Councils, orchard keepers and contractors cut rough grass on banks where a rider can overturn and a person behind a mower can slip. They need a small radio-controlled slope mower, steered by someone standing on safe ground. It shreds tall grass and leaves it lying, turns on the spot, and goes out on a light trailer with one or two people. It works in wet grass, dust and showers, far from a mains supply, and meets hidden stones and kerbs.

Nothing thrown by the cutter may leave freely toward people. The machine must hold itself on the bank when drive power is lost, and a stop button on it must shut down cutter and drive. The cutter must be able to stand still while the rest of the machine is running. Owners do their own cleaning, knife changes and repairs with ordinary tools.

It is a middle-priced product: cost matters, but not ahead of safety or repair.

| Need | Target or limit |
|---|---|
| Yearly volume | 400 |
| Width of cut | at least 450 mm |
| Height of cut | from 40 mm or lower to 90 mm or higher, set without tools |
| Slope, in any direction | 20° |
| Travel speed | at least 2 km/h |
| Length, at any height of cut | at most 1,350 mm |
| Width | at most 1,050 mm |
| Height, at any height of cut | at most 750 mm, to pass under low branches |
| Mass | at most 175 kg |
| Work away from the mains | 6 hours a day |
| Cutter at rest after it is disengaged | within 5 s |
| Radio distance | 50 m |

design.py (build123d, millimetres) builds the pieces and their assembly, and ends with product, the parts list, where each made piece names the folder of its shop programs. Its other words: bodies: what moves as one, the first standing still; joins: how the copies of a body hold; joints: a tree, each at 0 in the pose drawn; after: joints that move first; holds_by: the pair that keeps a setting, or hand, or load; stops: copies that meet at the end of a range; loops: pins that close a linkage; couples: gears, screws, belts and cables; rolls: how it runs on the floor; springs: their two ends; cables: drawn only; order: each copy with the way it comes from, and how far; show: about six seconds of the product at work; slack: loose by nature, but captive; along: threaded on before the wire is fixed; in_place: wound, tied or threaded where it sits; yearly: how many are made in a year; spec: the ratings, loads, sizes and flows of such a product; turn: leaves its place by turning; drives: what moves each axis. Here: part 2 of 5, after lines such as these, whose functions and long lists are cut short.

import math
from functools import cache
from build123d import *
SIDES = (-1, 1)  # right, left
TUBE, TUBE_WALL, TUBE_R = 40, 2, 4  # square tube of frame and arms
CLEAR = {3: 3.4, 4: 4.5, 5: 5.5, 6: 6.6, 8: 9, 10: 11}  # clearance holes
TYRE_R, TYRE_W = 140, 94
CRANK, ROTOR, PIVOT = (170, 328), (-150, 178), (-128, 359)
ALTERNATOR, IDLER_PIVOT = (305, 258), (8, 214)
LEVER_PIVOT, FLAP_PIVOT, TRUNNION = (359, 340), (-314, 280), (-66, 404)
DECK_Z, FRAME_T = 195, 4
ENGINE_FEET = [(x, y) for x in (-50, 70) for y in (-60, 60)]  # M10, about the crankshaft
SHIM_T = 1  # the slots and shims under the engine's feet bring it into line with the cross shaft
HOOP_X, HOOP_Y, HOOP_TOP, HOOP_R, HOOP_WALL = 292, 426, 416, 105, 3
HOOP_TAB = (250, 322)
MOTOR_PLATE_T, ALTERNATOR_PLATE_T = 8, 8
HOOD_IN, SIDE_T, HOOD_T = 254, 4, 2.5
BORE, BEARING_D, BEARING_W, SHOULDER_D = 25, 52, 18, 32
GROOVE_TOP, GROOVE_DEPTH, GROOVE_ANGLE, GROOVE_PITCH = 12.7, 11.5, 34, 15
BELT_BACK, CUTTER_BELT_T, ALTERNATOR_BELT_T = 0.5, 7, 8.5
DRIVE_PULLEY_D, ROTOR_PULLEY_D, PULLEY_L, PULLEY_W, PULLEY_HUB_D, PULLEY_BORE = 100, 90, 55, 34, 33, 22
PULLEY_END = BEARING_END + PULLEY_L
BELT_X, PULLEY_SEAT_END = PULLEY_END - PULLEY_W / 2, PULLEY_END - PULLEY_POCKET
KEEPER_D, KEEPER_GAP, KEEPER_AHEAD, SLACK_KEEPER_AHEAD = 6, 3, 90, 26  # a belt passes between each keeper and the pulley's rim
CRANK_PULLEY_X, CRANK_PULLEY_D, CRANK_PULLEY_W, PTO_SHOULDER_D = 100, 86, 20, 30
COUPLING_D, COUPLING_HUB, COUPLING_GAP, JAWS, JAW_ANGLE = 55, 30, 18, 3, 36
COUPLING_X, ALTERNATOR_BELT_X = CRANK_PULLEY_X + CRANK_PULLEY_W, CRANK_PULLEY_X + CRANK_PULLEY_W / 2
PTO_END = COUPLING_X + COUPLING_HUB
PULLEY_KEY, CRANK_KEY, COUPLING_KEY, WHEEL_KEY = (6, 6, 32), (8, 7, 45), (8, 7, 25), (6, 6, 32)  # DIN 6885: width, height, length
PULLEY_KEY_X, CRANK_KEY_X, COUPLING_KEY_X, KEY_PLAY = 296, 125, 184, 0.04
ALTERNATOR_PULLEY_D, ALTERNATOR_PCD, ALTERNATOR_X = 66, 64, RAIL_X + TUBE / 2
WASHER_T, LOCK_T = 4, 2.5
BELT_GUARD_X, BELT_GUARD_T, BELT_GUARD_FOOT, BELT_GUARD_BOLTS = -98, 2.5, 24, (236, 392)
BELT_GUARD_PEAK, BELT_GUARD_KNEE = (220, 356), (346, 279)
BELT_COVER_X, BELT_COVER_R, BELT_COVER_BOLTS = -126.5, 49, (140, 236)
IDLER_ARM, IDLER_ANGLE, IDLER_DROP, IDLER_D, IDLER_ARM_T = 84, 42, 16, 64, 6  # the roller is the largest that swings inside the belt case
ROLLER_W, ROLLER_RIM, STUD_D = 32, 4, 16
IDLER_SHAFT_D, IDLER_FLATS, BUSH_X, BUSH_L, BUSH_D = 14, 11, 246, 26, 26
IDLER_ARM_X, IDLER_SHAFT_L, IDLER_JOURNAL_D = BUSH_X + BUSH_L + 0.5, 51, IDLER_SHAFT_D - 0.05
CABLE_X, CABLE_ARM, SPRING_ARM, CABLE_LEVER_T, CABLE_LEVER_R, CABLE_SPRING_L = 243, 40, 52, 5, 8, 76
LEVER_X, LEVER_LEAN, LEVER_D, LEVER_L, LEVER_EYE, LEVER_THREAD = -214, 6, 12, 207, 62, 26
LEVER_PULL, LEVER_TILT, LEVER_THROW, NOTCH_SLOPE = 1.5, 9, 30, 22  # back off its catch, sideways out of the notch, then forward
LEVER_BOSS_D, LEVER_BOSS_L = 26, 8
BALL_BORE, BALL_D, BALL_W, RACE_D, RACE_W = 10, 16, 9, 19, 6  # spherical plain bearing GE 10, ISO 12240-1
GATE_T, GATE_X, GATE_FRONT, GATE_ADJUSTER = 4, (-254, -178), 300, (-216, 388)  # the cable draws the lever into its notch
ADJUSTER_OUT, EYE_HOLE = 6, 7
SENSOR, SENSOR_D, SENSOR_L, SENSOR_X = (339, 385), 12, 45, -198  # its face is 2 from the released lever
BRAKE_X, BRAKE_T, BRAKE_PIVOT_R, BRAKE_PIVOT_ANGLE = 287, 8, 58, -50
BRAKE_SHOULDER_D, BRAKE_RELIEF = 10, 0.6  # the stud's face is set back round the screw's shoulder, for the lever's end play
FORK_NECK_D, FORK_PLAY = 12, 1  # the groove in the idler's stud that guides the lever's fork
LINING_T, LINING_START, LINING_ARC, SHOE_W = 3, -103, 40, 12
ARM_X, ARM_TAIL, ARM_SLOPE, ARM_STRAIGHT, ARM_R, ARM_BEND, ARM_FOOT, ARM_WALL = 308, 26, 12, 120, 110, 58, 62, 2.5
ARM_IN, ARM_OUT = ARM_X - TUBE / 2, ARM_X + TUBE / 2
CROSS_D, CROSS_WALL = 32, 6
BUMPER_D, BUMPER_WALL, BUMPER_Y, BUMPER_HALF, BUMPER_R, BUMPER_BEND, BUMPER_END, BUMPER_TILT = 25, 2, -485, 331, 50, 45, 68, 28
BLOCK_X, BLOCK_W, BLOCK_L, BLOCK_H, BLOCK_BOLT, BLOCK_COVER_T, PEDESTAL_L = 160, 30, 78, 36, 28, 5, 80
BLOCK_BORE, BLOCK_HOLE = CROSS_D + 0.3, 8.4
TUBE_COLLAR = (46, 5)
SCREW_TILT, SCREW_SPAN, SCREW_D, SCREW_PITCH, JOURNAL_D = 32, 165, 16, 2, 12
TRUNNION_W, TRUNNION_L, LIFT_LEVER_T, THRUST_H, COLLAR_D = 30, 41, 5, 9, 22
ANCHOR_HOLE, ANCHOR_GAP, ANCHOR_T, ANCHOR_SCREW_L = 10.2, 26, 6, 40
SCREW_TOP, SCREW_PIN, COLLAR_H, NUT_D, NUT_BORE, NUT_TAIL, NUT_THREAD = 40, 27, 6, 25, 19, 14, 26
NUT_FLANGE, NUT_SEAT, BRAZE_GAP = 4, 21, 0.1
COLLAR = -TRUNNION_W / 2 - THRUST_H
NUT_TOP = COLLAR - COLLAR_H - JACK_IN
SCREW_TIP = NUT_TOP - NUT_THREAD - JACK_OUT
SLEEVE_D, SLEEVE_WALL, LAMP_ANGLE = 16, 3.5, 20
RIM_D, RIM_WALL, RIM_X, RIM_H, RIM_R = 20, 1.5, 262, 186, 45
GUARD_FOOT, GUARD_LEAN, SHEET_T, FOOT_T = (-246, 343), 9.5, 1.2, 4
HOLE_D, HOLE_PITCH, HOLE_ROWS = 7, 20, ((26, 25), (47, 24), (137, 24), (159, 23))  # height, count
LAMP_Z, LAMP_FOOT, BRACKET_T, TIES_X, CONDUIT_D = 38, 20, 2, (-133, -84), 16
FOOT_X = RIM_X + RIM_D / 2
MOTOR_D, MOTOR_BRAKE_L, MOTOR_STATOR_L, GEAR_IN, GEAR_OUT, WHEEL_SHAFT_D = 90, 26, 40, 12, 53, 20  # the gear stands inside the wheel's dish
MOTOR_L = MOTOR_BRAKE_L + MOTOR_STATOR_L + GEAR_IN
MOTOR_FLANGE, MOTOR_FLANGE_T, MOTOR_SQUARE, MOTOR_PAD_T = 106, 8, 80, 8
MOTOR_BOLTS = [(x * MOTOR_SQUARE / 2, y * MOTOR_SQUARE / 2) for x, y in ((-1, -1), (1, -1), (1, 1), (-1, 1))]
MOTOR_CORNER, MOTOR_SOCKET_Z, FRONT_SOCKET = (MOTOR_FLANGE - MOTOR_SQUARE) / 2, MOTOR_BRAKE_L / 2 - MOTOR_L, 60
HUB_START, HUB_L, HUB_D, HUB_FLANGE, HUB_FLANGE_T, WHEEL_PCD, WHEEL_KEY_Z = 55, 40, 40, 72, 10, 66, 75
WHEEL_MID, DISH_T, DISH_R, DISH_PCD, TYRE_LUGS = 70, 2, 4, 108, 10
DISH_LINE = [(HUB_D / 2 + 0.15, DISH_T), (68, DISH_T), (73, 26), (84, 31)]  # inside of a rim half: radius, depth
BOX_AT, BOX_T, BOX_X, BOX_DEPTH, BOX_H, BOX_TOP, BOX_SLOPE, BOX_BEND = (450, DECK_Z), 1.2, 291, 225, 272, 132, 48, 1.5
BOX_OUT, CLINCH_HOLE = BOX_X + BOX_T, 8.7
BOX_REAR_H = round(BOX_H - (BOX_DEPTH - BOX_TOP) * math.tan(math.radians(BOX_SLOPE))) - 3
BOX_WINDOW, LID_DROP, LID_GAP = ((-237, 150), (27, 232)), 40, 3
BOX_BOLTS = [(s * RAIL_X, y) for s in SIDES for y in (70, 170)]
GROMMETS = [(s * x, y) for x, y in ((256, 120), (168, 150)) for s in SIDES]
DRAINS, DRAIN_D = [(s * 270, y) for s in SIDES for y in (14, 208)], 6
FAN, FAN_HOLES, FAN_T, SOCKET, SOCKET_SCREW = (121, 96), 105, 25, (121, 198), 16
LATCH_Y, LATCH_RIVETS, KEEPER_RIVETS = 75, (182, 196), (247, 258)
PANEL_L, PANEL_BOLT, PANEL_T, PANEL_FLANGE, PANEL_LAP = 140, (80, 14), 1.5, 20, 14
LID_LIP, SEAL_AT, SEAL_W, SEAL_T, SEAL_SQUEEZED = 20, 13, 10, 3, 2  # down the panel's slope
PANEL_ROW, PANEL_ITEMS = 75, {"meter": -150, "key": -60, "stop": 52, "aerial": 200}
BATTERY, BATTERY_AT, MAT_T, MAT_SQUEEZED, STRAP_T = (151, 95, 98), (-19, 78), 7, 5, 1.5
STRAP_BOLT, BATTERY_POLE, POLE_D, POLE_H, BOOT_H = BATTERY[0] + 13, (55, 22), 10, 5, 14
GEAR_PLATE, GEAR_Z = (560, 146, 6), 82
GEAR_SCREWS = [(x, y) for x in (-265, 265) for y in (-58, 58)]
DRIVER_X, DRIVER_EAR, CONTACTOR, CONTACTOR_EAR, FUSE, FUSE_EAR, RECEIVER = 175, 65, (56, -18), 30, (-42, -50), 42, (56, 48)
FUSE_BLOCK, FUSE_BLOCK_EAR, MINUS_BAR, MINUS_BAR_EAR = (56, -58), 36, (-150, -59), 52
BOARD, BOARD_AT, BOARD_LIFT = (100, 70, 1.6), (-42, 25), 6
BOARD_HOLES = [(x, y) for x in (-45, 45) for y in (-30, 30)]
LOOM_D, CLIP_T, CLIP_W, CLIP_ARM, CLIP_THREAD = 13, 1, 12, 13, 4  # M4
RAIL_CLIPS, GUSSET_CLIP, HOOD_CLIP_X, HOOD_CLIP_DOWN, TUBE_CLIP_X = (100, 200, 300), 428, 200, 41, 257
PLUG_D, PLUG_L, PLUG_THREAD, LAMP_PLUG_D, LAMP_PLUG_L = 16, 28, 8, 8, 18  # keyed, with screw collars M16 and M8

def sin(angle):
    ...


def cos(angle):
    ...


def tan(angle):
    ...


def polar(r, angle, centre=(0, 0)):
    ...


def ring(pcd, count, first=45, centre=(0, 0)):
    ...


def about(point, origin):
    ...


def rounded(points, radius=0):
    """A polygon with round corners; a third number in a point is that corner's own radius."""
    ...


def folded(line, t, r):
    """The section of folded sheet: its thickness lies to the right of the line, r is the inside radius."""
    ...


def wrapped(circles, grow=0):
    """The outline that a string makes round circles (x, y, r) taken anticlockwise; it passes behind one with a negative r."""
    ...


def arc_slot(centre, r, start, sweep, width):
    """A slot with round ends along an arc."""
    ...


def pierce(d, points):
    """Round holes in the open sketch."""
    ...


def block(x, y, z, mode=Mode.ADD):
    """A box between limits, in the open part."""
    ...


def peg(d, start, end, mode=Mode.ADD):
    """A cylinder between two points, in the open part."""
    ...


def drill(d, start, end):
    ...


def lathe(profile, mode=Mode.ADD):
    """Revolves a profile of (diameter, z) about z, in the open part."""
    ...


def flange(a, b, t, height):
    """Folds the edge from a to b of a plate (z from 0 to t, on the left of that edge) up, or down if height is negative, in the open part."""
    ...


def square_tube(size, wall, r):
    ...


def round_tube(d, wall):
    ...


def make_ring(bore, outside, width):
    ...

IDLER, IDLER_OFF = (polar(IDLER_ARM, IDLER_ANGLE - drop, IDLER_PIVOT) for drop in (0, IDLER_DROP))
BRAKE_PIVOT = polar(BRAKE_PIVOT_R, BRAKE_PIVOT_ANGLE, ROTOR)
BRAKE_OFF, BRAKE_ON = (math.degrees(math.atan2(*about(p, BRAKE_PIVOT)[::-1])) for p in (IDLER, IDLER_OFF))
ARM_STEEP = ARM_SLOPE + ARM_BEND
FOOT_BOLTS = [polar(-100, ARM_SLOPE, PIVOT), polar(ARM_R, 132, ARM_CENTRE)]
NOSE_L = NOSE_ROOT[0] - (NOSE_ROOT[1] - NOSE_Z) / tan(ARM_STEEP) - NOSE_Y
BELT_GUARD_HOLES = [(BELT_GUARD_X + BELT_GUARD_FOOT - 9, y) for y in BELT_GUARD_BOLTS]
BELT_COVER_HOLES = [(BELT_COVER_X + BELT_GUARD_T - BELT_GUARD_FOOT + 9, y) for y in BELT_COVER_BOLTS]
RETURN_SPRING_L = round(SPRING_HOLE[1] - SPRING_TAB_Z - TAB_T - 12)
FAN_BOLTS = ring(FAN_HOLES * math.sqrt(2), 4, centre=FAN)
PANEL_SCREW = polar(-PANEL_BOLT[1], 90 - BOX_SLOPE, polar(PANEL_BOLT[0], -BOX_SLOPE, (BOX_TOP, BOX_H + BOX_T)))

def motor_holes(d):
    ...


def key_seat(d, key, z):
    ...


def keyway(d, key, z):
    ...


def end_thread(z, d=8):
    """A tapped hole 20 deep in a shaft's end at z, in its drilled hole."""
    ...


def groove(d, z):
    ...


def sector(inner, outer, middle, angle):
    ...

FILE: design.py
def make_belt_guard():
    """Stands beside the alternator's belt, with flanges over it and behind it. Its x and y are the machine's y and z."""
    with BuildPart() as guard:
        t, over = BELT_GUARD_T, BELT_GUARD_X + BELT_GUARD_T - BELT_COVER_X + 1
        front, rear, foot = BELT_GUARD_PEAK[0], BELT_GUARD_BOLTS[1] + 12, DECK_Z + 2 * t
        peak, knee, heel = BELT_GUARD_PEAK, BELT_GUARD_KNEE, (BELT_GUARD_KNEE[0], foot + 12)
        with BuildSketch():
            add(rounded([(front, foot), (rear, foot), (rear, foot + 6), heel, knee, peak]))
        extrude(amount=t)
        flange((front, foot), (rear, foot), t, BELT_GUARD_FOOT)
        flange((heel[0], heel[1] + 6), (knee[0], knee[1] - 2), t, -over)
        flange(tuple(Vector(*knee) + (Vector(*peak) - Vector(*knee)).normalized() * 2)[:2], peak, t, -over)
        for x, y in BELT_GUARD_HOLES:
            drill(CLINCH_HOLE, (y, DECK_Z, x - BELT_GUARD_X), (y, DECK_Z + t, x - BELT_GUARD_X))
    return guard.part


def make_belt_cover():
    """Shuts the alternator's belt in on the operator's side and in front. Its x and y are the machine's y and z."""
    with BuildPart() as cover:
        t, foot = BELT_GUARD_T, DECK_Z + 2 * BELT_GUARD_T
        front, top = CRANK[0] - BELT_COVER_R, CRANK[1] + BELT_COVER_R
        with BuildSketch():
            add(rounded([(front, foot), (BELT_GUARD_KNEE[0], foot, 3), (*BELT_GUARD_KNEE, 3), (*BELT_GUARD_PEAK, 3), (CRANK[0] + 18, top, 20), (front, top, BELT_COVER_R)]))
            pierce(COUPLING_D + 7, [CRANK])
            add(wrapped([(*ALTERNATOR, 12), (BELT_GUARD_KNEE[0], ALTERNATOR[1], 12)]), mode=Mode.SUBTRACT)
        extrude(amount=t)
        flange((BELT_COVER_BOLTS[0] - 12, foot), (BELT_COVER_BOLTS[1] + 11, foot), t, -BELT_GUARD_FOOT)
        flange((front, CRANK[1] - 4), (front, foot + 2), t, -CRANK_PULLEY_X - BELT_COVER_X + 2)
        for x, y in BELT_COVER_HOLES:
            drill(CLINCH_HOLE, (y, DECK_Z, x - BELT_COVER_X), (y, DECK_Z + t, x - BELT_COVER_X))
    return cover.part


# ---- Clutch

def make_idler_bush():
    with BuildPart() as bush:
        extrude(round_tube(BUSH_D, (BUSH_D - IDLER_SHAFT_D - 2) / 2), BUSH_L)
    return bush.part


IDLER_SHOULDER = IDLER_ARM_X + IDLER_ARM_T - CABLE_X - CABLE_LEVER_T / 2
IDLER_NECK = IDLER_SHOULDER + CABLE_LEVER_T - 0.5


def make_idler_shaft():
    with BuildPart() as shaft:
        d = IDLER_JOURNAL_D
        lathe([(0, 0), (d, 0), (d, IDLER_NECK - 0.5), (d - 1, IDLER_NECK), (8, IDLER_NECK), (8, IDLER_NECK + 3), (10, IDLER_NECK + 3), (10, IDLER_SHAFT_L - 1), (8, IDLER_SHAFT_L), (0, IDLER_SHAFT_L)])
        for s in SIDES:
            block((-10, 10), (s * IDLER_FLATS / 2, s * 10), (IDLER_SHOULDER, IDLER_NECK), Mode.SUBTRACT)
    return shaft.part


def make_idler_arm():
    with BuildPart() as arm:
        with BuildSketch():
            add(wrapped([(0, 0, 15), (IDLER_ARM, 0, 13)]))
            pierce(IDLER_SHAFT_D + 0.1, [(0, 0)])
            pierce(12.2, [(IDLER_ARM, 0)])
        extrude(amount=IDLER_ARM_T)
    return arm.part


IDLER_SEAT = BELT_X - 8 - IDLER_ARM_X  # two bearings 6001, 12 x 28 x 8, lie under the belts
STUD_PROFILE = [(0, 0), (11, 0), (12, 0.5), (12, IDLER_ARM_T), (STUD_D, IDLER_ARM_T), (STUD_D, IDLER_SEAT), (12, IDLER_SEAT), (12, IDLER_SEAT + 15.2), (11, IDLER_SEAT + 15.7), (0, IDLER_SEAT + 15.7)]
FORK_GROOVE = (BRAKE_X - FORK_PLAY - IDLER_ARM_X, BRAKE_X + BRAKE_T + FORK_PLAY - IDLER_ARM_X)


def make_idler_stud():
    with BuildPart() as stud:
        lathe(STUD_PROFILE)
        lathe([*((FORK_NECK_D, z) for z in FORK_GROOVE), *((STUD_D, z) for z in FORK_GROOVE[::-1])], Mode.SUBTRACT)
        end_thread(STUD_PROFILE[-1][1])
    return stud.part


ROLLER_SEAT = 28 - 0.015  # N7: these outer rings turn
ROLLER_POCKET, ROLLER_WEB = IDLER_D - 2 * ROLLER_RIM, (ROLLER_W / 2 - 10, ROLLER_W / 2 + 8)
ROLLER_INSIDE = [(ROLLER_POCKET, ROLLER_W), (ROLLER_POCKET, ROLLER_WEB[1]), (ROLLER_SEAT + 1, ROLLER_WEB[1]), (ROLLER_SEAT, ROLLER_WEB[1] - 0.5), (ROLLER_SEAT, ROLLER_W / 2 - 8), (22, ROLLER_W / 2 - 8)]
ROLLER_BACK = [(ROLLER_POCKET, 0), (ROLLER_POCKET, ROLLER_WEB[0]), (22, ROLLER_WEB[0])]


def make_idler_roller():
    with BuildPart() as roller:
        lathe([(IDLER_D, 0), (IDLER_D, ROLLER_W - 0.5), (IDLER_D - 1, ROLLER_W), *ROLLER_INSIDE, *ROLLER_BACK[::-1]])
    return roller.part


def make_belt_keeper():
    """Holds the slack belts' runs in, so that they rise out of the drive pulley's grooves."""
    with BuildPart() as keeper:
        peg(KEEPER_D, (0, 0, 0), (0, 0, PULLEY_END - 2 - HOOD_IN))
    return keeper.part


BRAKE_DRUM, BRAKE_STUD_L = about(ROTOR, BRAKE_PIVOT), BRAKE_X - 0.1 - HOOD_IN
BRAKE_STUD_SEAT = [(BRAKE_SHOULDER_D, BRAKE_STUD_L), (BRAKE_SHOULDER_D, BRAKE_STUD_L - BRAKE_RELIEF), (STUD_D, BRAKE_STUD_L - BRAKE_RELIEF)]


def make_brake_stud():
    with BuildPart() as stud:
        lathe([(0, BRAKE_STUD_L), *BRAKE_STUD_SEAT, (STUD_D, 0), (0, 0)])
        end_thread(BRAKE_STUD_L)
    return stud.part


def make_brake_lever():
    """Its fork rides in the groove of the idler's stud: as the idler drops, the shoe rises against the rotor pulley with 7 times the force."""
    with BuildPart() as lever:
        with BuildSketch():
            reach, seat = math.dist(BRAKE_PIVOT, IDLER), ROTOR_PULLEY_D / 2 + LINING_T
            add(wrapped([(0, 0, 11), (*polar(reach, BRAKE_ON), 6)]))
            add(arc_slot(BRAKE_DRUM, seat + SHOE_W / 2 - 1, LINING_START, BRAKE_PIVOT_ANGLE - LINING_START, SHOE_W + 2))
            pierce(2 * seat, [BRAKE_DRUM])
            pierce(BRAKE_SHOULDER_D + 0.2, [(0, 0)])
            with Locations(Rot(0, 0, BRAKE_ON) * Pos(reach, 0)):
                add(rounded([(-32, -6, 0), (-32, 6, 0), (-8, 15, 10), (12, 15), (12, -15), (-8, -15, 10)], 2))
                add(wrapped([(-3, 0, FORK_NECK_D / 2 + 0.15), (12, 0, FORK_NECK_D / 2 + 0.15)]), mode=Mode.SUBTRACT)
        extrude(amount=BRAKE_T)
    return lever.part


def make_brake_lining():
    with BuildPart() as lining:
        with BuildSketch():
            add(sector(ROTOR_PULLEY_D / 2, ROTOR_PULLEY_D / 2 + LINING_T, LINING_START + LINING_ARC / 2, LINING_ARC))
        extrude(amount=BRAKE_T)
    return lining.part


def make_cable_lever():
    with BuildPart() as lever:
        with BuildSketch(mode=Mode.PRIVATE) as flats:
            Circle(IDLER_SHAFT_D / 2 + 0.1)
            Rectangle(20, IDLER_FLATS + 0.2, mode=Mode.INTERSECT)
        with BuildSketch():
            add(wrapped([(0, 0, 13), (SPRING_ARM, 0, CABLE_LEVER_R)]))
            add(flats.sketch, mode=Mode.SUBTRACT)
            pierce(5.2, [(SPRING_ARM, 0), (CABLE_ARM, 0)])
        extrude(amount=CABLE_LEVER_T)
    return lever.part


def make_gate():
    """The lever's slot has a notch at its rear end, whose sloping edge keeps the clutch engaged. Its origin is the lever's pivot."""
    with BuildPart() as gate:
        right, left = (x - LEVER_X for x in GATE_X)
        front, rear, top = GATE_FRONT - LEVER_PIVOT[0], HOOP_Y - TUBE / 2 - LEVER_PIVOT[0], HOOP_TOP - LEVER_PIVOT[1]
        with BuildSketch(Plane.XZ.offset(-rear)):
            add(folded([(right, top - 22), (right, top), (left, top), (left, -15)], GATE_T, GATE_T))
        extrude(amount=rear - front - 3 * GATE_T)
        with BuildSketch(Plane.XY.offset(GATE_ADJUSTER[1] - LEVER_PIVOT[1])):
            add(folded([(left, front + 4 * GATE_T), (left, front), (GATE_ADJUSTER[0] - LEVER_X - 8, front)], GATE_T, GATE_T))
        extrude(amount=15, both=True)
        with BuildSketch(Plane.YZ.offset(left)):
            Polygon((rear, 35), (16, -15), (rear, -15), align=None)
            Polygon((front, 30), (front, -15), (-16, -15), (front + 3 * GATE_T, 25), align=None)
            Circle(BALL_BORE / 2 + 0.15)
            with Locations(about(SENSOR, LEVER_PIVOT)):
                Circle(SENSOR_D / 2 + 0.2)
        extrude(amount=-GATE_T, mode=Mode.SUBTRACT)
        drill(6, (GATE_ADJUSTER[0] - LEVER_X, front, GATE_ADJUSTER[1] - LEVER_PIVOT[1]), (GATE_ADJUSTER[0] - LEVER_X, front + GATE_T, GATE_ADJUSTER[1] - LEVER_PIVOT[1]))  # M6
        with BuildSketch(Plane.XY.offset(top)):
            r, ahead, under = LEVER_D / 2, LEVER_THROW - LEVER_LEAN, top - GATE_T
            catch, stop = under * tan(LEVER_LEAN) - r / cos(LEVER_LEAN) / cos(NOTCH_SLOPE), -top * tan(ahead) / cos(LEVER_TILT) - r / cos(ahead) - 0.1
            notch, near, far, back = -r - 0.3, under * tan(LEVER_TILT) - r - 0.7, top * tan(LEVER_TILT) + r + 0.7, catch + LEVER_D + 4
            add(rounded([(far, stop), (far, back), (notch, back), (notch, catch + notch * tan(NOTCH_SLOPE)), (near, catch + near * tan(NOTCH_SLOPE), 0.5), (near, stop)], 2))
        extrude(amount=-GATE_T, mode=Mode.SUBTRACT)
    return gate.part


RACE_SEAT, LEVER_SPACER_L = RACE_D - 0.02, GATE_X[1] - GATE_T - LEVER_X - BALL_W / 2


def make_lever_boss():
    with BuildPart() as boss:
        extrude(round_tube(LEVER_BOSS_D, (LEVER_BOSS_D - RACE_SEAT) / 2), LEVER_BOSS_L)
    return boss.part


def make_lever_spacer():
    return make_ring(BALL_BORE + 0.2, SLEEVE_D, LEVER_SPACER_L)


def make_lever_rod():
    with BuildPart() as rod:
        foot, shoulder = LEVER_BOSS_D / 2, LEVER_L - LEVER_THREAD
        lathe([(0, foot), (LEVER_D, foot), (LEVER_D, shoulder), (8, shoulder), (8, shoulder + 3), (10, shoulder + 3), (10, LEVER_L - 1), (8, LEVER_L), (0, LEVER_L)])  # M10
    return rod.part


def make_cable_eye():
    with BuildPart() as eye:
        with BuildSketch():
            add(rounded([(0, -7), (0, 7), (-13, 7, 6), (-13, -7, 6)]))
            pierce(4.2, [(-EYE_HOLE, 0)])
        extrude(amount=GATE_T / 2, both=True)
    return eye.part


def make_spring(outer, wire, length):
    with BuildPart() as spring:
        extrude(round_tube(outer, wire), length)
    return spring.part


# Engaged, the cable spring pulls 420 N (29 N/mm, and 130 N wound in), and the belts' slack run carries 180 N; 130 N when they have grown by 0.5%, which the adjusters take up.
# Released, the cable is slack, the return spring pulls 33 N and the shoe presses with 180 N: 3.2 N m, which stops the rotor from 4000 rpm in under 3 s.
CABLE_SPRING, RETURN_SPRING = (19, 3.4, CABLE_SPRING_L), (17, 1.6, RETURN_SPRING_L)  # outside, wire, fitted length


def make_cable_spring():
    return make_spring(*CABLE_SPRING)


def make_return_spring():
    return make_spring(*RETURN_SPRING)


# ---- Wheel arms

def make_arm():
    """Its origin is the pivot; it starts toward -x."""
    with BuildPart() as arm:
        with BuildLine():
            Line((ARM_TAIL, 0), (-ARM_STRAIGHT, 0))
            knee = CenterArc((-ARM_STRAIGHT, -ARM_R), ARM_R, 90, ARM_BEND)
            PolarLine(knee @ 1, ARM_FOOT, 180 + ARM_BEND)
        sweep(Plane.YZ.offset(ARM_TAIL) * square_tube(TUBE, ARM_WALL, TUBE_R + 1))
        drill(CROSS_D + 0.2, (0, 0, -TUBE), (0, 0, TUBE))
        for x, y in ARM_HOLES:
            drill(SLEEVE_D + 0.2, (x, y, -TUBE), (x, y, TUBE))
    return arm.part


ARM_HOLES = [tuple(Vector(*about(p, PIVOT)).rotate(Axis.Z, -ARM_SLOPE))[:2] for p in FOOT_BOLTS]


def make_cross_tube():
    with BuildPart() as tube:
        extrude(round_tube(CROSS_D, CROSS_WALL), ARM_OUT, both=True)
        for s in SIDES:
            drill(CLIP_THREAD, (0, 0, s * TUBE_CLIP_X), (0, -CROSS_D, s * TUBE_CLIP_X))
    return tube.part


def make_nose():
    """Carries the bumper; its rear end is mitred to the arm."""
    with BuildPart() as nose:
        extrude(square_tube(TUBE, TUBE_WALL, TUBE_R), NOSE_L + TUBE)
        split(bisect_by=Plane((0, 0, NOSE_L), z_dir=(-cos(ARM_STEEP), 0, sin(ARM_STEEP))), keep=Keep.BOTTOM)
    return nose.part


BUMPER_KNEE = polar(BUMPER_R, BUMPER_BEND - 90, (BUMPER_HALF, BUMPER_R))
BUMPER_TIP = polar(BUMPER_END, BUMPER_BEND, BUMPER_KNEE)


def make_bumper():
    with BuildPart() as bumper:
        with BuildLine():
            corner = BUMPER_HALF + BUMPER_R * tan(BUMPER_BEND / 2)
            FilletPolyline((-BUMPER_TIP[0], BUMPER_TIP[1]), (-corner, 0), (corner, 0), BUMPER_TIP, radius=BUMPER_R)
        sweep(Plane((-BUMPER_TIP[0], BUMPER_TIP[1], 0), z_dir=(cos(BUMPER_BEND), -sin(BUMPER_BEND), 0)) * round_tube(BUMPER_D, BUMPER_WALL))
    return bumper.part


def make_front_motor_plate():
    with BuildPart() as plate:
        with BuildSketch():
            add(wrapped([*((*p, MOTOR_CORNER) for p in MOTOR_BOLTS[:3]), (20, 96, 10), (-95, 104, 8)]))
            motor_holes(CLEAR[8])
        extrude(amount=MOTOR_PLATE_T)
    return plate.part


def make_motor_pad():
    """Sets a front gear motor out, so that its brake clears the hood and its tyre the belt case."""
    with BuildPart() as pad:
        with BuildSketch():
            RectangleRounded(MOTOR_FLANGE, MOTOR_FLANGE, MOTOR_CORNER)
            motor_holes(8)  # M8
        extrude(amount=MOTOR_PAD_T)
    return pad.part


def make_lift_lever():
    with BuildPart() as lever:
        with BuildSketch():
            tip = about(TRUNNION, PIVOT)
            add(wrapped([(0, 0, 24), (*tip, 14), (-2, 75, -50)]))
            pierce(CROSS_D + 0.2, [(0, 0)])
            pierce(10.25, [tip])
        extrude(amount=LIFT_LEVER_T)
    return lever.part


def make_tube_collar():
    """Locates the cross tube sideways."""
    return make_ring(CROSS_D + 0.2, *TUBE_COLLAR)


def make_pivot_block():
    """Half of a split bearing; its origin is the tube's axis."""
    with BuildPart() as half:
        block((-BLOCK_L / 2, BLOCK_L / 2), (0, BLOCK_H), (-BLOCK_W / 2, BLOCK_W / 2))
        drill(BLOCK_BORE, (0, 0, -BLOCK_W), (0, 0, BLOCK_W))
        for x in (-BLOCK_BOLT, BLOCK_BOLT):
            drill(BLOCK_HOLE, (x, 0, 0), (x, BLOCK_H, 0))
    return half.part


def make_block_cover():
    with BuildPart() as cover:
        with BuildSketch():
            RectangleRounded(BLOCK_W, BLOCK_L, 3)
            pierce(CLEAR[8], [(0, s * BLOCK_BOLT) for s in SIDES])
        extrude(amount=BLOCK_COVER_T)
    return cover.part


def make_sleeve(length):
    with BuildPart() as sleeve:
        extrude(round_tube(SLEEVE_D, SLEEVE_WALL), length)
    return sleeve.part


def make_lamp_boss():
    return make_sleeve(TUBE)


def make_lamp_bracket():
    with BuildPart() as bracket:
        with BuildSketch(Plane.XZ):
            half = TUBE / 2 + BRACKET_T
            add(folded([(-half, -10), (-half, LAMP_FOOT), (half, LAMP_FOOT), (half, -10)], BRACKET_T, BRACKET_T))
        extrude(amount=11, both=True)
        fillet(bracket.edges().filter_by(Axis.X).group_by(Axis.Z)[0], 9)
        drill(8.4, (-TUBE, 0, 0), (TUBE, 0, 0))
        drill(CLEAR[6], (0, 0, 0), (0, 0, LAMP_FOOT))
    return bracket.part


def make_guard_spacer():
    """Runs through the arm, so that the bolt doesn't crush it."""
    return make_sleeve(ARM_OUT - FOOT_X - FOOT_T)


def make_guard_rim():
    with BuildPart() as rim:
        with BuildLine():
            FilletPolyline((-RIM_X, 0), (-RIM_X, RIM_H), (RIM_X, RIM_H), (RIM_X, 0), radius=RIM_R)
        sweep(Plane((-RIM_X, 0, 0), z_dir=(0, 1, 0)) * round_tube(RIM_D, RIM_WALL))
    return rim.part


def make_guard_sheet():
    with BuildPart() as sheet:
        half, top = RIM_X - RIM_D / 2 - 0.05, RIM_H - RIM_D / 2 - 0.05
        with BuildSketch(Plane.YZ):
            add(folded([(top, -SHEET_T / 2), (4, -SHEET_T / 2), (4, 9)], SHEET_T, BOX_BEND))
        extrude(amount=half, both=True)
        with BuildSketch():
            add(rounded([(-half, 0), (half, 0), (half, top, RIM_R - RIM_D / 2), (-half, top, RIM_R - RIM_D / 2)]))
            for height, count in HOLE_ROWS:
                pierce(HOLE_D, [((k - (count - 1) / 2) * HOLE_PITCH, height) for k in range(count)])
        extrude(amount=20, both=True, mode=Mode.INTERSECT)
    return sheet.part


def make_guard_foot():
    with BuildPart() as foot:
        with BuildSketch():
            rear, front = (about(p, GUARD_FOOT) for p in FOOT_BOLTS)
            add(wrapped([(*rear, 13), (-3, 18, 9), (*front, 13)]))
            pierce(CLEAR[8], [rear, front])
        extrude(amount=FOOT_T)
    return foot.part


# ---- Height screw

def make_trunnion():
    with BuildPart() as trunnion:
        block((-TRUNNION_L / 2, TRUNNION_L / 2), (-TRUNNION_W / 2, TRUNNION_W / 2), (-TRUNNION_W / 2, TRUNNION_W / 2))
        drill(JOURNAL_D, (0, 0, -TRUNNION_W), (0, 0, TRUNNION_W))
        drill(8, (-TRUNNION_L, 0, 0), (TRUNNION_L, 0, 0))  # M8
    return trunnion.part


SCREW_RELIEF = (COLLAR - COLLAR_H - 4, COLLAR - COLLAR_H)
SCREW_PROFILE = [(0, SCREW_TIP), (SCREW_D - 3, SCREW_TIP), (SCREW_D, SCREW_TIP + 1.5), (SCREW_D, SCREW_RELIEF[0]), *((SCREW_D - 3, z) for z in SCREW_RELIEF), (COLLAR_D, SCREW_RELIEF[1]), (COLLAR_D, COLLAR),
                 (JOURNAL_D - 0.04, COLLAR), (JOURNAL_D - 0.04, SCREW_TOP - 1), (JOURNAL_D - 2, SCREW_TOP), (0, SCREW_TOP)]


def make_height_screw():
    """Its collar meets the nut at the lowest cut, the washer on its tip at the highest."""
    with BuildPart() as screw:
        lathe(SCREW_PROFILE)
        lathe([(0, SCREW_TIP), (6, SCREW_TIP), (6, SCREW_TIP + 12), (5, SCREW_TIP + 12), (5, SCREW_TIP + 16.5), (0, SCREW_TIP + 18)], Mode.SUBTRACT)  # M6
        drill(4, (0, -10, SCREW_PIN), (0, 10, SCREW_PIN))
    return screw.part


NUT_L = SCREW_SPAN + NUT_TAIL + NUT_TOP
NUT_PROFILE = [(NUT_SEAT - 1, -NUT_THREAD), (NUT_SEAT - 2 * BRAZE_GAP, 1 - NUT_THREAD), (NUT_SEAT - 2 * BRAZE_GAP, -NUT_FLANGE), (NUT_D, -NUT_FLANGE), (NUT_D, -1), (NUT_D - 2, 0)]
NUT_TUBE_INSIDE = [(NUT_SEAT + 1, -NUT_FLANGE), (NUT_SEAT, -NUT_FLANGE - 0.5), (NUT_SEAT, -NUT_THREAD - 1), (NUT_BORE, -NUT_THREAD - 1)]


def make_height_nut():
    """Bronze, and packed with grease; the weight presses its flange on the tube, and silver braze holds it when a front wheel strikes something."""
    with BuildPart() as nut:
        lathe([*NUT_PROFILE, (SCREW_D, 0), (SCREW_D, -NUT_THREAD)])
    return nut.part


def make_nut_tube():
    with BuildPart() as tube:
        lathe([(NUT_BORE, -NUT_L), (NUT_D, -NUT_L), (NUT_D, -NUT_FLANGE), *NUT_TUBE_INSIDE])
        drill(ANCHOR_HOLE, (-NUT_D, 0, NUT_TAIL - NUT_L), (NUT_D, 0, NUT_TAIL - NUT_L))
    return tube.part


def make_stop_washer():
    return make_ring(CLEAR[6], NUT_BORE - 1, WASHER_T)


# ---- Wheels

HUB_PROFILE = [(WHEEL_SHAFT_D, 0), (HUB_D, 0), (HUB_D, HUB_L - 1), (HUB_D - 2, HUB_L), (WHEEL_SHAFT_D + 1, HUB_L), (WHEEL_SHAFT_D, HUB_L - 0.5)]


def make_hub():
    with BuildPart() as hub:
        lathe(HUB_PROFILE)
        keyway(WHEEL_SHAFT_D, WHEEL_KEY, (0, HUB_L))
    return hub.part


def make_hub_flange():
    with BuildPart() as plate:
        with BuildSketch():
            RectangleRounded(HUB_FLANGE, HUB_FLANGE, 12)
            pierce(HUB_D + 0.2, [(0, 0)])
            pierce(10, ring(WHEEL_PCD, 4))  # M10
        extrude(amount=HUB_FLANGE_T)
    return plate.part


def make_rim_half():
    with BuildPart() as dish:
        with BuildSketch(Plane.XZ):
            add(folded(DISH_LINE, DISH_T, DISH_R))
        revolve(axis=Axis.Z)
        with BuildSketch():
            with Locations(*ring(WHEEL_PCD, 4)):
                Circle(CLEAR[10] / 2)
            with Locations(*ring(DISH_PCD, 4, 0)):
                Circle(CLEAR[8] / 2)
        extrude(amount=DISH_T, mode=Mode.SUBTRACT)
    return dish.part


# ---- Rear box: its origin is the middle of its lower front edge

STRAP_BOLTS = [(BATTERY_AT[0] + s * STRAP_BOLT, BATTERY_AT[1]) for s in SIDES]


def make_box_body():
    with BuildPart() as body:
        with BuildSketch(Plane.YZ):
            add(folded([(BOX_DEPTH, BOX_REAR_H), (BOX_DEPTH, 0), (0, 0), (0, BOX_H)], BOX_T, BOX_BEND))
        extrude(amount=BOX_X, both=True)
        with BuildSketch(Plane.XZ):
            (x0, x1), (z0, z1) = BOX_WINDOW
            add(rounded([(x0, z0), (x1, z0), (x1, z1), (x0, z1)], 3))
            with Locations(*[(s * HOOP_TAB[0], HOOP_TAB[1] - DECK_Z) for s in SIDES]):
                Circle(CLINCH_HOLE / 2)
        extrude(amount=-BOX_T, mode=Mode.SUBTRACT)
        for d, places in ((CLEAR[8], BOX_BOLTS), (32, GROMMETS), (CLINCH_HOLE, STRAP_BOLTS), (DRAIN_D, DRAINS)):
            for x, y in places:
                drill(d, (x, y, 0), (x, y, BOX_T))
        for x, z in GEAR_SCREWS:
            drill(CLEAR[6], (x, BOX_DEPTH - BOX_T, GEAR_Z + z), (x, BOX_DEPTH, GEAR_Z + z))
    return body.part

def make_box_end(fan):
    with BuildPart() as end:
        with BuildSketch():
            add(rounded([(0, 0, 2.7), (BOX_DEPTH, 0, 2.7), (BOX_DEPTH, BOX_REAR_H), (BOX_TOP - 2.5, BOX_H), (0, BOX_H)]))
            pierce(CLINCH_HOLE, [PANEL_SCREW])
            pierce(3.2, [(LATCH_Y, z) for z in LATCH_RIVETS])
            for start in (-25, 155):
                add(arc_slot(FAN, 44, start, 150, 6), mode=Mode.SUBTRACT)
            with Locations(*[polar(r, 75, FAN) for r in (-20, 0, 20)]):
                SlotOverall(40, 10, rotation=25, mode=Mode.SUBTRACT)
            if fan:
                pierce(CLEAR[4], FAN_BOLTS)
                pierce(20.2, [SOCKET])
                pierce(3, [(SOCKET[0], SOCKET[1] + s * SOCKET_SCREW) for s in SIDES])
        extrude(amount=BOX_T)
    return end.part


def make_right_box_end():
    return make_box_end(fan=True)


def make_left_box_end():
    return make_box_end(fan=False)


LID_X = BOX_OUT + LID_GAP + BOX_T


def make_lid():
    """Its rear lip laps over the panel like a roof tile."""
    with BuildPart() as lid:
        top, foot, front = BOX_H + BOX_T, BOX_H + BOX_T - LID_DROP, -LID_GAP - BOX_T
        with BuildSketch(Plane.XZ.offset(-BOX_TOP)):
            add(folded([(-LID_X, foot), (-LID_X, top), (LID_X, top), (LID_X, foot)], BOX_T, BOX_BEND))
        extrude(amount=BOX_TOP - 1)
        with BuildSketch(Plane.YZ):
            add(folded([(front, foot), (front, top), (10, top)], BOX_T, BOX_BEND))
        extrude(amount=BOX_X, both=True)
        with BuildSketch(Plane.YZ):
            lift = SEAL_SQUEEZED + BOX_T
            add(folded([(BOX_TOP - 10, top), (BOX_TOP + lift / sin(BOX_SLOPE), top), polar(lift, 90 - BOX_SLOPE, polar(LID_LIP, -BOX_SLOPE, (BOX_TOP, top)))], BOX_T, BOX_BEND))
        extrude(amount=BOX_OUT + 1, both=True)
        for z in KEEPER_RIVETS:
            drill(3.2, (-LID_X, LATCH_Y, z), (LID_X, LATCH_Y, z))
    return lid.part


SEAL_OUTLINE = [(x * BOX_X, y * SEAL_W / 2, 2) for x, y in ((-1, -1), (1, -1), (1, 1), (-1, 1))]


def make_lid_seal():
    with BuildPart() as seal:
        with BuildSketch():
            add(rounded(SEAL_OUTLINE))
        extrude(amount=SEAL_T)
    return seal.part


def make_panel():
    """The sloping back of the box; y runs down the slope. Its upper edge is folded in, and its lower edge laps over the rear wall."""
    with BuildPart() as panel:
        half, knee = BOX_OUT + PANEL_T, ((BOX_DEPTH + 1 + PANEL_T - BOX_TOP) / cos(BOX_SLOPE), 0)
        with BuildSketch(Plane.XZ.offset(-PANEL_L)):
            add(folded([(-half, -27), (-half, 0), (half, 0), (half, -27)], PANEL_T, BOX_BEND))
        extrude(amount=PANEL_L - 7)
        with BuildSketch(Plane.YZ):
            Polygon((7, -3.5), (7, -27), (33, -27), (9, -3.5), align=None)
            Polygon((33, -27), (PANEL_L, -27), (PANEL_L, -19), align=None)
            with Locations((PANEL_BOLT[0], -PANEL_BOLT[1])):
                Circle(CLEAR[6] / 2)
        extrude(amount=half, both=True, mode=Mode.SUBTRACT)
        with BuildSketch(Plane.YZ):
            add(folded([(2, -PANEL_FLANGE), (2, 0), knee, polar(PANEL_LAP + 1, BOX_SLOPE - 90, knee)], PANEL_T, BOX_BEND))
        extrude(amount=BOX_X - 1, both=True)
        for x in PANEL_ITEMS.values():
            drill(22.3, (x, PANEL_ROW, -PANEL_T), (x, PANEL_ROW, 0))  # IEC 60947-5-1 hole for 22 mm units
    return panel.part


MAT_OUTLINE = [(x * (BATTERY[0] - 1), y * (BATTERY[1] / 2 - 1), 5) for x, y in ((-1, -1), (1, -1), (1, 1), (-1, 1))]


def make_battery_mat():
    with BuildPart() as mat:
        with BuildSketch():
            add(rounded(MAT_OUTLINE))
        extrude(amount=MAT_T)
    return mat.part


def make_battery_strap():
    with BuildPart() as strap:
        with BuildSketch(Plane.XZ):
            half, top, toe = BATTERY[0] + STRAP_T + 0.5, MAT_SQUEEZED + 2 * BATTERY[2] + STRAP_T, STRAP_BOLT + 10
            add(folded([(-toe, STRAP_T), (-half, STRAP_T), (-half, top), (half, top), (half, STRAP_T), (toe, STRAP_T)], STRAP_T, STRAP_T))
        side = BATTERY[1] / 2 + 0.5 + STRAP_T
        extrude(amount=side - 3 * STRAP_T, both=True)
        with BuildSketch(Plane.XY.offset(10)):
            add(folded([(half - 15, side), (half, side), (half, -side), (half - 15, -side)], STRAP_T, STRAP_T))
            mirror(about=Plane.YZ)
        extrude(amount=top - 20)  # the flanges that hold the batteries' corners
        for s in SIDES:
            drill(CLEAR[6], (s * STRAP_BOLT, 0, 0), (s * STRAP_BOLT, 0, STRAP_T))
    return strap.part


UNIT_SCREWS = [(x + s * ear, y) for (x, y), ear in (((-DRIVER_X, 0), DRIVER_EAR), ((DRIVER_X, 0), DRIVER_EAR), (CONTACTOR, CONTACTOR_EAR), (FUSE, FUSE_EAR), (FUSE_BLOCK, FUSE_BLOCK_EAR), (MINUS_BAR, MINUS_BAR_EAR)) for s in SIDES]
BOARD_POSTS = [(BOARD_AT[0] + x, BOARD_AT[1] + y) for x, y in BOARD_HOLES]


def make_gear_plate():
    """Carries the electrics, and leads the drivers' heat into the box."""
    with BuildPart() as plate:
        with BuildSketch():
            RectangleRounded(*GEAR_PLATE[:2], 6)
            pierce(6, GEAR_SCREWS)  # M6
            pierce(4, UNIT_SCREWS)  # M4
            pierce(4.2, BOARD_POSTS)
        extrude(amount=-GEAR_PLATE[2])
    return plate.part


def make_control_board():
    with BuildPart() as board:
        with BuildSketch():
            Rectangle(*BOARD[:2])
            pierce(3.2, BOARD_HOLES)
        extrude(amount=BOARD[2])
    return board.part


# ---- The bought engine, 6.2 kW: its origin is on the shims, under the crankshaft

CRANK_H = CRANK[1] - DECK_Z - SHIM_T
TANK, TANK_AT, TANK_FLOOR, TANK_SEAM, TANK_TOP = (260, 192), (43, 26), 243, 316, 385
MUFFLER, MUFFLER_AT, MUFFLER_Z, OUTLET = (128, 132), (-32, -163), (258, 370), (-27, 313)
CAGE_FEET, CAGE_FOOT = ((-37, 297), (46, 297)), MUFFLER[0] / 2 + 13
CAGE_THREADS = [[(MUFFLER_AT[0] + s * x, MUFFLER_AT[1] + y, z) for x in (CAGE_FOOT, CAGE_FOOT - 11)] for s in SIDES for y, z in CAGE_FEET]
CLEANER_AT, CLEANER_D, BOWL_Z = (158, -160), 138, (243, 281)
STARTER_AT, STARTER_X = (78, 197), (-112, -50)
CYLINDER = Plane((0, 0, CRANK_H), x_dir=(1, 0, 0), z_dir=(0, -cos(20), sin(20)))


def make_engine_block():
    with BuildPart() as engine:
        block((-70, 90), (-78, 78), (0, 24))
        with BuildSketch(Plane.YZ.offset(-72)):
            add(rounded([(-92, 14), (82, 14), (82, 150), (30, 228), (-92, 228)], 30))
        extrude(amount=182)
        with BuildSketch(Plane.YZ.offset(-72)):
            add(rounded([(-84, 30), (74, 30), (74, 146), (24, 216), (-84, 216)], 28))
        extrude(amount=-10, taper=20)  # side cover
        for y, z in ((-72, 52), (62, 52), (-72, 150), (60, 140), (-58, 200), (14, 200)):
            peg(14, (-72, y, z), (-87, y, z))
        peg(64, (-72, 0, CRANK_H), (-92, 0, CRANK_H))
        block(STARTER_X[1:] + (110,), (20, 108), (160, 228))  # the starter's seat
        for x in (-30, 80):
            block((x, x + 16), (-50, 60), (220, TANK_FLOOR))  # the tank's feet
        with Locations(CYLINDER):
            block((-44, 64), (-38, 38), (70, 218))
            for k in range(11):
                block((-58, 78), (-52, 52), (98 + 10 * k, 101 + 10 * k))  # cooling fins
            block((-34, 54), (-32, 32), (218, 240))  # rocker cover
        peg(34, (MUFFLER_AT[0], MUFFLER_AT[1], 215), (MUFFLER_AT[0], MUFFLER_AT[1], MUFFLER_Z[0]))  # exhaust port
        peg(30, (60, CLEANER_AT[1], 200), (CLEANER_AT[0], CLEANER_AT[1], 200))  # carburettor
        peg(46, (104, CLEANER_AT[1], 160), (104, CLEANER_AT[1], 218))
        block((CLEANER_AT[0] - 22, CLEANER_AT[0] + 22), (CLEANER_AT[1] - 22, CLEANER_AT[1] + 22), (180, 222))
        drill(64, (STARTER_X[0], *STARTER_AT), (STARTER_X[1], *STARTER_AT))
        drill(BORE + 0.1, (0, 0, CRANK_H), (100, 0, CRANK_H))
        drill(PTO_SHOULDER_D + 0.1, (-92, 0, CRANK_H), (0, 0, CRANK_H))
        drill(60, (-60, 0, CRANK_H), (88, 0, CRANK_H))
        for x, y in ENGINE_FEET:
            drill(10, (x, y, 0), (x, y, 22))  # M10
    return engine.part


def make_crankshaft():
    """Its z points to the machine's right. The 25 mm power take-off has an 8 mm key."""
    with BuildPart() as shaft:
        lathe([(0, -99.9), (BORE - 0.03, -99.9), (BORE - 0.03, -87.9), (56, -87.9), (56, 59.9), (PTO_SHOULDER_D, 59.9), (PTO_SHOULDER_D, CRANK_PULLEY_X),
               (BORE - 0.03, CRANK_PULLEY_X), (BORE - 0.03, PTO_END - 1), (BORE - 2, PTO_END), (0, PTO_END)])
        key_seat(BORE, CRANK_KEY, CRANK_KEY_X)
    return shaft.part


def make_fan_cover():
    """Over the flywheel, with the recoil starter; its z points to the machine's left."""
    with BuildPart() as cover:
        lathe([(0, 110), (216, 110), (216, 172, 16), (176, 176), (166, 212, 14), (0, 212)])
        for angle in range(0, 360, 20):
            with Locations(Rot(0, 0, angle)):
                block((80, 92), (-4, 4), (182, 200), Mode.SUBTRACT)
        peg(14, (-50, 60, 196), (-78, 92, 196))
        peg(18, (-104, 69, 196), (-52, 115, 196))  # starter grip
    return cover.part


def make_fuel_tank():
    with BuildPart() as tank:
        for z, inset, r in ((TANK_FLOOR, 22, 22), (TANK_FLOOR + 16, 7, 30), (TANK_SEAM, 0, 35), (TANK_TOP - 19, 3, 34), (TANK_TOP - 3, 18, 26), (TANK_TOP, 30, 20)):
            with BuildSketch(Plane.XY.offset(z)):
                with Locations(TANK_AT):
                    RectangleRounded(TANK[0] - 2 * inset, TANK[1] - 2 * inset, r)
        loft(ruled=True)
        levels = tank.edges().filter_by(lambda e: e.bounding_box().size.Z < 0.01).group_by(Axis.Z)
        fillet(levels[1] + levels[3] + levels[4], 14)
        with BuildSketch(Plane.XY.offset(TANK_SEAM - 2)):
            with Locations(TANK_AT):
                RectangleRounded(TANK[0] + 12, TANK[1] + 12, 41)
        extrude(amount=4)  # seam
        with BuildSketch(Plane.XY.offset(TANK_TOP)):
            with Locations((TANK_AT[0] + 18, TANK_AT[1])):
                RectangleRounded(152, 120, 26)
        extrude(amount=-2, taper=55, mode=Mode.SUBTRACT)  # pressed field round the filler
        with Locations((TANK_AT[0] + 72, TANK_AT[1] - 20, TANK_TOP - 3)):
            Cone(11, 18, 4, mode=Mode.SUBTRACT)
        with Locations((*TANK_AT, TANK_TOP - 4)):
            Cone(44, 56, 8, mode=Mode.SUBTRACT)
        peg(56, (*TANK_AT, TANK_TOP - 8), (*TANK_AT, TANK_TOP + 2))  # filler neck
    return tank.part


def make_fuel_cap():
    with BuildPart() as cap:
        lathe([(0, 0), (74, 0), (74, 9, 3), (52, 13, 6), (0, 13)])
        for x, y in ring(84, 10):
            drill(18, (x, y, 0), (x, y, 13))
    return cap.part


def make_muffler():
    with BuildPart() as muffler:
        (x, y), (w, d) = MUFFLER_AT, MUFFLER
        block((x - w / 2, x + w / 2), (y - d / 2, y + d / 2), MUFFLER_Z)
        fillet(muffler.edges(), 18)
        for s in SIDES:
            for dy in (-37, -7, 23):
                block((x + s * (w / 2 - 2), x + s * w / 2), (y + dy - 4, y + dy + 4), (CAGE_FEET[0][1] + 14, MUFFLER_Z[1] - 18), Mode.SUBTRACT)  # pressed beads
        peg(50, (OUTLET[0], y, OUTLET[1]), (OUTLET[0], y - d / 2 - 3, OUTLET[1]))
        peg(32, (OUTLET[0], y, OUTLET[1]), (OUTLET[0], y - d / 2 - 16, OUTLET[1]))
        drill(26, (OUTLET[0], y - 30, OUTLET[1]), (OUTLET[0], y - d / 2 - 16, OUTLET[1]))
    return muffler.part


def make_muffler_cage():
    """Welded wire, on four screwed feet."""
    (x, y), (w, d), wire = MUFFLER_AT, (MUFFLER[0] / 2 + 8, MUFFLER[1] / 2 + 8), 3.6
    top, foot = MUFFLER_Z[1] + 8, MUFFLER_Z[0] - 4

    def bent(points, r=16):
        with BuildLine(mode=Mode.PRIVATE) as line:
            FilletPolyline(*points, radius=r)
        path = line.wire()
        return Solid.sweep(Face(Wire.make_circle(wire / 2, Plane(path @ 0, z_dir=path % 0))), path)

    with BuildPart() as cage:
        add([bent([(x - w - 2.4, y + d, z), (x - w - 2.4, y - d - 2.4, z), (x + w + 2.4, y - d - 2.4, z), (x + w + 2.4, y + d, z)], 20) for z in (foot + 4, 290, 326, top - 20)])
        add([bent([(x + dx, y + d, top + 2.4), (x + dx, y - d, top + 2.4), (x + dx, y - d, foot)]) for dx in (-52, -17, 24, 58)])
        add([bent([(x - w, y + dy, foot), (x - w, y + dy, top), (x + w, y + dy, top), (x + w, y + dy, foot)]) for dy in (-52, -22, 8, 38, 68)])
        drill(60, (OUTLET[0], y - d + 8, OUTLET[1]), (OUTLET[0], y - d - 8, OUTLET[1]))
        add(Solid.make_torus(31, 2.6, Plane((OUTLET[0], y - d - 1.1, OUTLET[1]), z_dir=(0, 1, 0))))
        for s in SIDES:
            for dy, z in CAGE_FEET:
                peg(14, (x + s * MUFFLER[0] / 2, y + dy, z), (x + s * CAGE_FOOT, y + dy, z))
        for start, end in CAGE_THREADS:
            drill(6, start, end)  # M6
    return cage.part


def make_air_cleaner():
    """Its origin is on its axis, on the deck."""
    with BuildPart() as cleaner:
        lathe([(0, BOWL_Z[1]), (CLEANER_D + 4, BOWL_Z[1]), (CLEANER_D + 4, BOWL_Z[1] + 12, 2), (CLEANER_D - 2, BOWL_Z[1] + 13), (CLEANER_D - 6, 349, 6), (24, 352), (24, 356), (62, 356), (60, 368, 5), (0, 372)])
        for x, y in ring(68, 12):
            drill(10, (x, y, 355), (x, y, 375))  # the knob's flutes
        for angle in (0, 60, 120):
            with Locations(Rot(0, 0, angle)):
                block((-24, 24), (-1.2, 1.2), (366, 373))  # the knob's ribs
        with BuildSketch(Plane.XY.offset(345)):
            add([arc_slot((0, 0), 57, start, sweep, 8) for start, sweep in ((-75, 125), (105, 50))])
        extrude(amount=12)  # raised rim
        with Locations(Rot(0, 0, -90)):
            block((56, 72), (-7, 7), (334, 360), Mode.SUBTRACT)  # notch in the lid's edge
        neck = Plane((60, 20, 346), x_dir=(1, 0, 0), z_dir=(0, sin(28), cos(28)))
        peg(44, (60, 20, 305), (60, 20, 348))
        with Locations(neck):
            Sphere(23)
            Cylinder(21.5, 30, align=(Align.CENTER, Align.CENTER, Align.MIN))
        with BuildSketch(neck.offset(26)):
            Circle(39)
            pierce(14, ring(88, 10))
        extrude(amount=42, taper=5)  # intake hood
    return cleaner.part


def make_oil_bowl():
    with BuildPart() as bowl:
        lathe([(0, BOWL_Z[0]), (CLEANER_D - 8, BOWL_Z[0], 5), (CLEANER_D - 2, BOWL_Z[1]), (CLEANER_D - 8, BOWL_Z[1]), (CLEANER_D - 14, BOWL_Z[0] + 3), (0, BOWL_Z[0] + 3)])
    return bowl.part


def make_intake_elbow():
    with BuildPart() as elbow:
        lathe([(0, 222), (70, 222), (CLEANER_D - 12, 232, 4), (CLEANER_D - 12, BOWL_Z[0]), (0, BOWL_Z[0])])
    return elbow.part


def make_starter():
    """Its z points to the machine's right."""
    with BuildPart() as starter:
        seat, end = -STARTER_X[1], -STARTER_X[0]
        lathe([(0, seat), (58, seat), (58, end - 8), (62, end - 8), (62, end, 3), (22, end + 1), (20, end + 8, 2), (0, end + 8)])
        peg(12, (0, -25, seat + 14), (0, -36, seat + 14))  # terminal
        for x, y in ring(40, 2, 60):
            peg(7, (x, y, end), (x, y, end + 4))  # through bolts
    return starter.part


# ---- Other bought units

def make_wheel_motor():
    """A flat brushless motor; the gear's first stage lies between it and the flange."""
    with BuildPart() as motor:
        peg(MOTOR_D - 1, (0, 0, MOTOR_BRAKE_L - MOTOR_L), (0, 0, -GEAR_IN))
    return motor.part


MOTOR_SOCKET = [(r, 0, MOTOR_SOCKET_Z) for r in (MOTOR_D / 2 - 3, MOTOR_D / 2 - 3 - PLUG_THREAD - 2)]


def make_brake_cover():
    """Over the spring brake, with the sunk socket for phases, Hall sensors and brake coil."""
    with BuildPart() as cover:
        lathe([(0, -MOTOR_L), (MOTOR_D - 4, -MOTOR_L), (MOTOR_D, 2 - MOTOR_L), (MOTOR_D, MOTOR_BRAKE_L - MOTOR_L), (0, MOTOR_BRAKE_L - MOTOR_L)])
        drill(PLUG_D + 4, (MOTOR_D, 0, MOTOR_SOCKET_Z), MOTOR_SOCKET[0])
        drill(PLUG_D, *MOTOR_SOCKET)
    return cover.part


def make_gear_head():
    """Two planetary stages and the wheel's bearings; the whole unit goes through its plate from outside."""
    with BuildPart() as head:
        with BuildSketch():
            RectangleRounded(MOTOR_FLANGE, MOTOR_FLANGE, MOTOR_CORNER)
            pierce(CLEAR[8], MOTOR_BOLTS)
        extrude(amount=MOTOR_FLANGE_T)
        lathe([(0, -GEAR_IN), (MOTOR_D, -GEAR_IN), (MOTOR_D, GEAR_OUT - 4), (MOTOR_D - 8, GEAR_OUT), (0, GEAR_OUT)])
        lathe([(0, 14), (40, 14), (40, 24), (25.1, 24), (25.1, GEAR_OUT), (0, GEAR_OUT)], Mode.SUBTRACT)
    return head.part


def make_wheel_shaft():
    with BuildPart() as shaft:
        d, end = WHEEL_SHAFT_D - 0.03, HUB_START + HUB_L - 1
        lathe([(0, 14.1), (38, 14.1), (38, 23.9), (25, 23.9), (25, HUB_START), (d, HUB_START), (d, end - 1), (d - 2, end), (0, end)])
        key_seat(WHEEL_SHAFT_D, WHEEL_KEY, WHEEL_KEY_Z)
        end_thread(end)
    return shaft.part


def make_tyre():
    """Solid rubber with staggered chevron lugs; the rim halves squeeze its bore and its shoulders by 1.8."""
    def body(half):
        return [(2 * r, -z, *rest) for r, z, *rest in half[:0:-1]] + [(2 * r, z, *rest) for r, z, *rest in half]

    edge = TYRE_W / 2
    with BuildPart() as lug:
        with BuildSketch(Plane.YZ.offset(106)):
            Polygon((-26, -4), (-11, -8), (21, 33), (23, edge + 2), (3, edge + 2), (1, 31), align=None)
        extrude(amount=45)
        lathe([(200, -20), (2 * TYRE_R, -20), (2 * TYRE_R, 24), (2 * TYRE_R - 8, edge - 4), (2 * TYRE_R - 18, edge), (200, edge)], Mode.INTERSECT)
    with BuildPart() as tyre:
        lathe(body([(68, 0), (73.4, 26.3, 4), (84.8, 31.2), (87, 40), (98, edge - 2, 12), (TYRE_R - 17, edge - 6, 8), (TYRE_R - 13, 15)]))
        add([Rot(0, 0, 360 * k / TYRE_LUGS) * one for k in range(TYRE_LUGS) for one in (lug.part, Rot(0, 0, 180 / TYRE_LUGS) * lug.part.mirror(Plane.XY))])
    return tyre.part


def make_belt(circles, t):
    """A V-belt of that thickness on the outer circles of its pulleys."""
    half, depth = GROOVE_TOP / 2, t - BELT_BACK
    rows = [(-half - 1, 0), (0.02 - half, 0), (depth * tan(GROOVE_ANGLE / 2) - half, -depth)]
    with BuildPart() as belt:
        with BuildSketch():
            add(wrapped(circles, BELT_BACK))
        extrude(amount=half, both=True)
        add(Solid.make_loft([Pos(0, 0, z) * wrapped(circles, r).outer_wire() for z, r in rows + [(-z, r) for z, r in rows[::-1]]], ruled=True), mode=Mode.SUBTRACT)
    return belt.part


def make_cutter_belt():
    circles = [(*about(CRANK, ROTOR), DRIVE_PULLEY_D / 2), (0, 0, ROTOR_PULLEY_D / 2), (*about(IDLER, ROTOR), -IDLER_D / 2 - BELT_BACK)]
    return make_belt(circles, CUTTER_BELT_T)


def make_alternator_belt():
    return make_belt([(0, 0, CRANK_PULLEY_D / 2), (*about(ALTERNATOR, CRANK), ALTERNATOR_PULLEY_D / 2)], ALTERNATOR_BELT_T)


def make_alternator():
    with BuildPart() as case:
        lathe([(0, 0), (96, 0), (104, 6), (104, 84), (84, 98), (17.1, 98), (17.1, 80), (40, 80), (40, 24), (0, 24)])
        for angle in range(0, 360, 30):
            with Locations(Rot(0, 0, angle)):
                block((48, 54), (-4, 4), (26, 74), Mode.SUBTRACT)
        for x, y in ring(ALTERNATOR_PCD, 3, 90):
            drill(8, (x, y, 0), (x, y, 16))  # M8
    return case.part


def make_alternator_rotor():
    with BuildPart() as rotor:
        z = ALTERNATOR_X - ALTERNATOR_BELT_X
        lathe([(0, 24.1), (38, 24.1), (38, 79.9), (17, 79.9), (17, z - 10), (ALTERNATOR_PULLEY_D, z - 10), *groove(ALTERNATOR_PULLEY_D, z), (ALTERNATOR_PULLEY_D, z + 10), (0, z + 10)])
    return rotor.part


def make_handwheel():
    """Three spokes; its origin is the trunnion's middle."""
    with BuildPart() as wheel:
        foot, rim = TRUNNION_W / 2 + 0.3, 50
        lathe([(JOURNAL_D, foot), (26, foot), (24, SCREW_TOP + 4, 2), (JOURNAL_D, SCREW_TOP + 4)])
        lathe([(0, SCREW_TOP + 1), (18, SCREW_TOP + 1), (18, SCREW_TOP + 6, 1.5), (0, SCREW_TOP + 7)])  # hub cap
        lathe([(76, rim - 7, 4), (100, rim - 7, 4), (100, rim + 6, 5), (76, rim + 6, 5)])
        for angle in (100, 220, 340):
            with BuildSketch(Plane.XZ.rotated((0, 0, angle))):
                Polygon((8, rim - 16), (43, rim - 5), (43, rim + 2), (8, rim - 8), align=None)
            extrude(amount=5.5, both=True)
        peg(15, (*polar(41, 100), rim - 2), (*polar(41, 100), rim + 8))  # boss for a grip
        drill(6, (*polar(41, 100), rim + 1), (*polar(41, 100), rim + 8))
        drill(4, (0, -20, SCREW_PIN), (0, 20, SCREW_PIN))
    return wheel.part


def make_t_handle():
    with BuildPart() as handle:
        with BuildSketch(Plane.XZ):
            add(rounded([(-11, 0), (11, 0), (12, 26, 6), (35, 25, 3), (35, 33, 4), (15, 39, 30), (-15, 39, 30), (-35, 33, 4), (-35, 25, 3), (-12, 26, 6)]))
        extrude(amount=9, both=True)
        chamfer(handle.faces().filter_by(Plane.XZ).edges(), 2)
        drill(10, (0, 0, 0), (0, 0, 22))  # M10
    return handle.part


LAMP_FRONT, LAMP_L, LENS_D = 17, 55, 28
LAMP_SOCKET = [(0, LAMP_L - LAMP_FRONT - y, LAMP_Z) for y in (0, PLUG_THREAD + 2)]
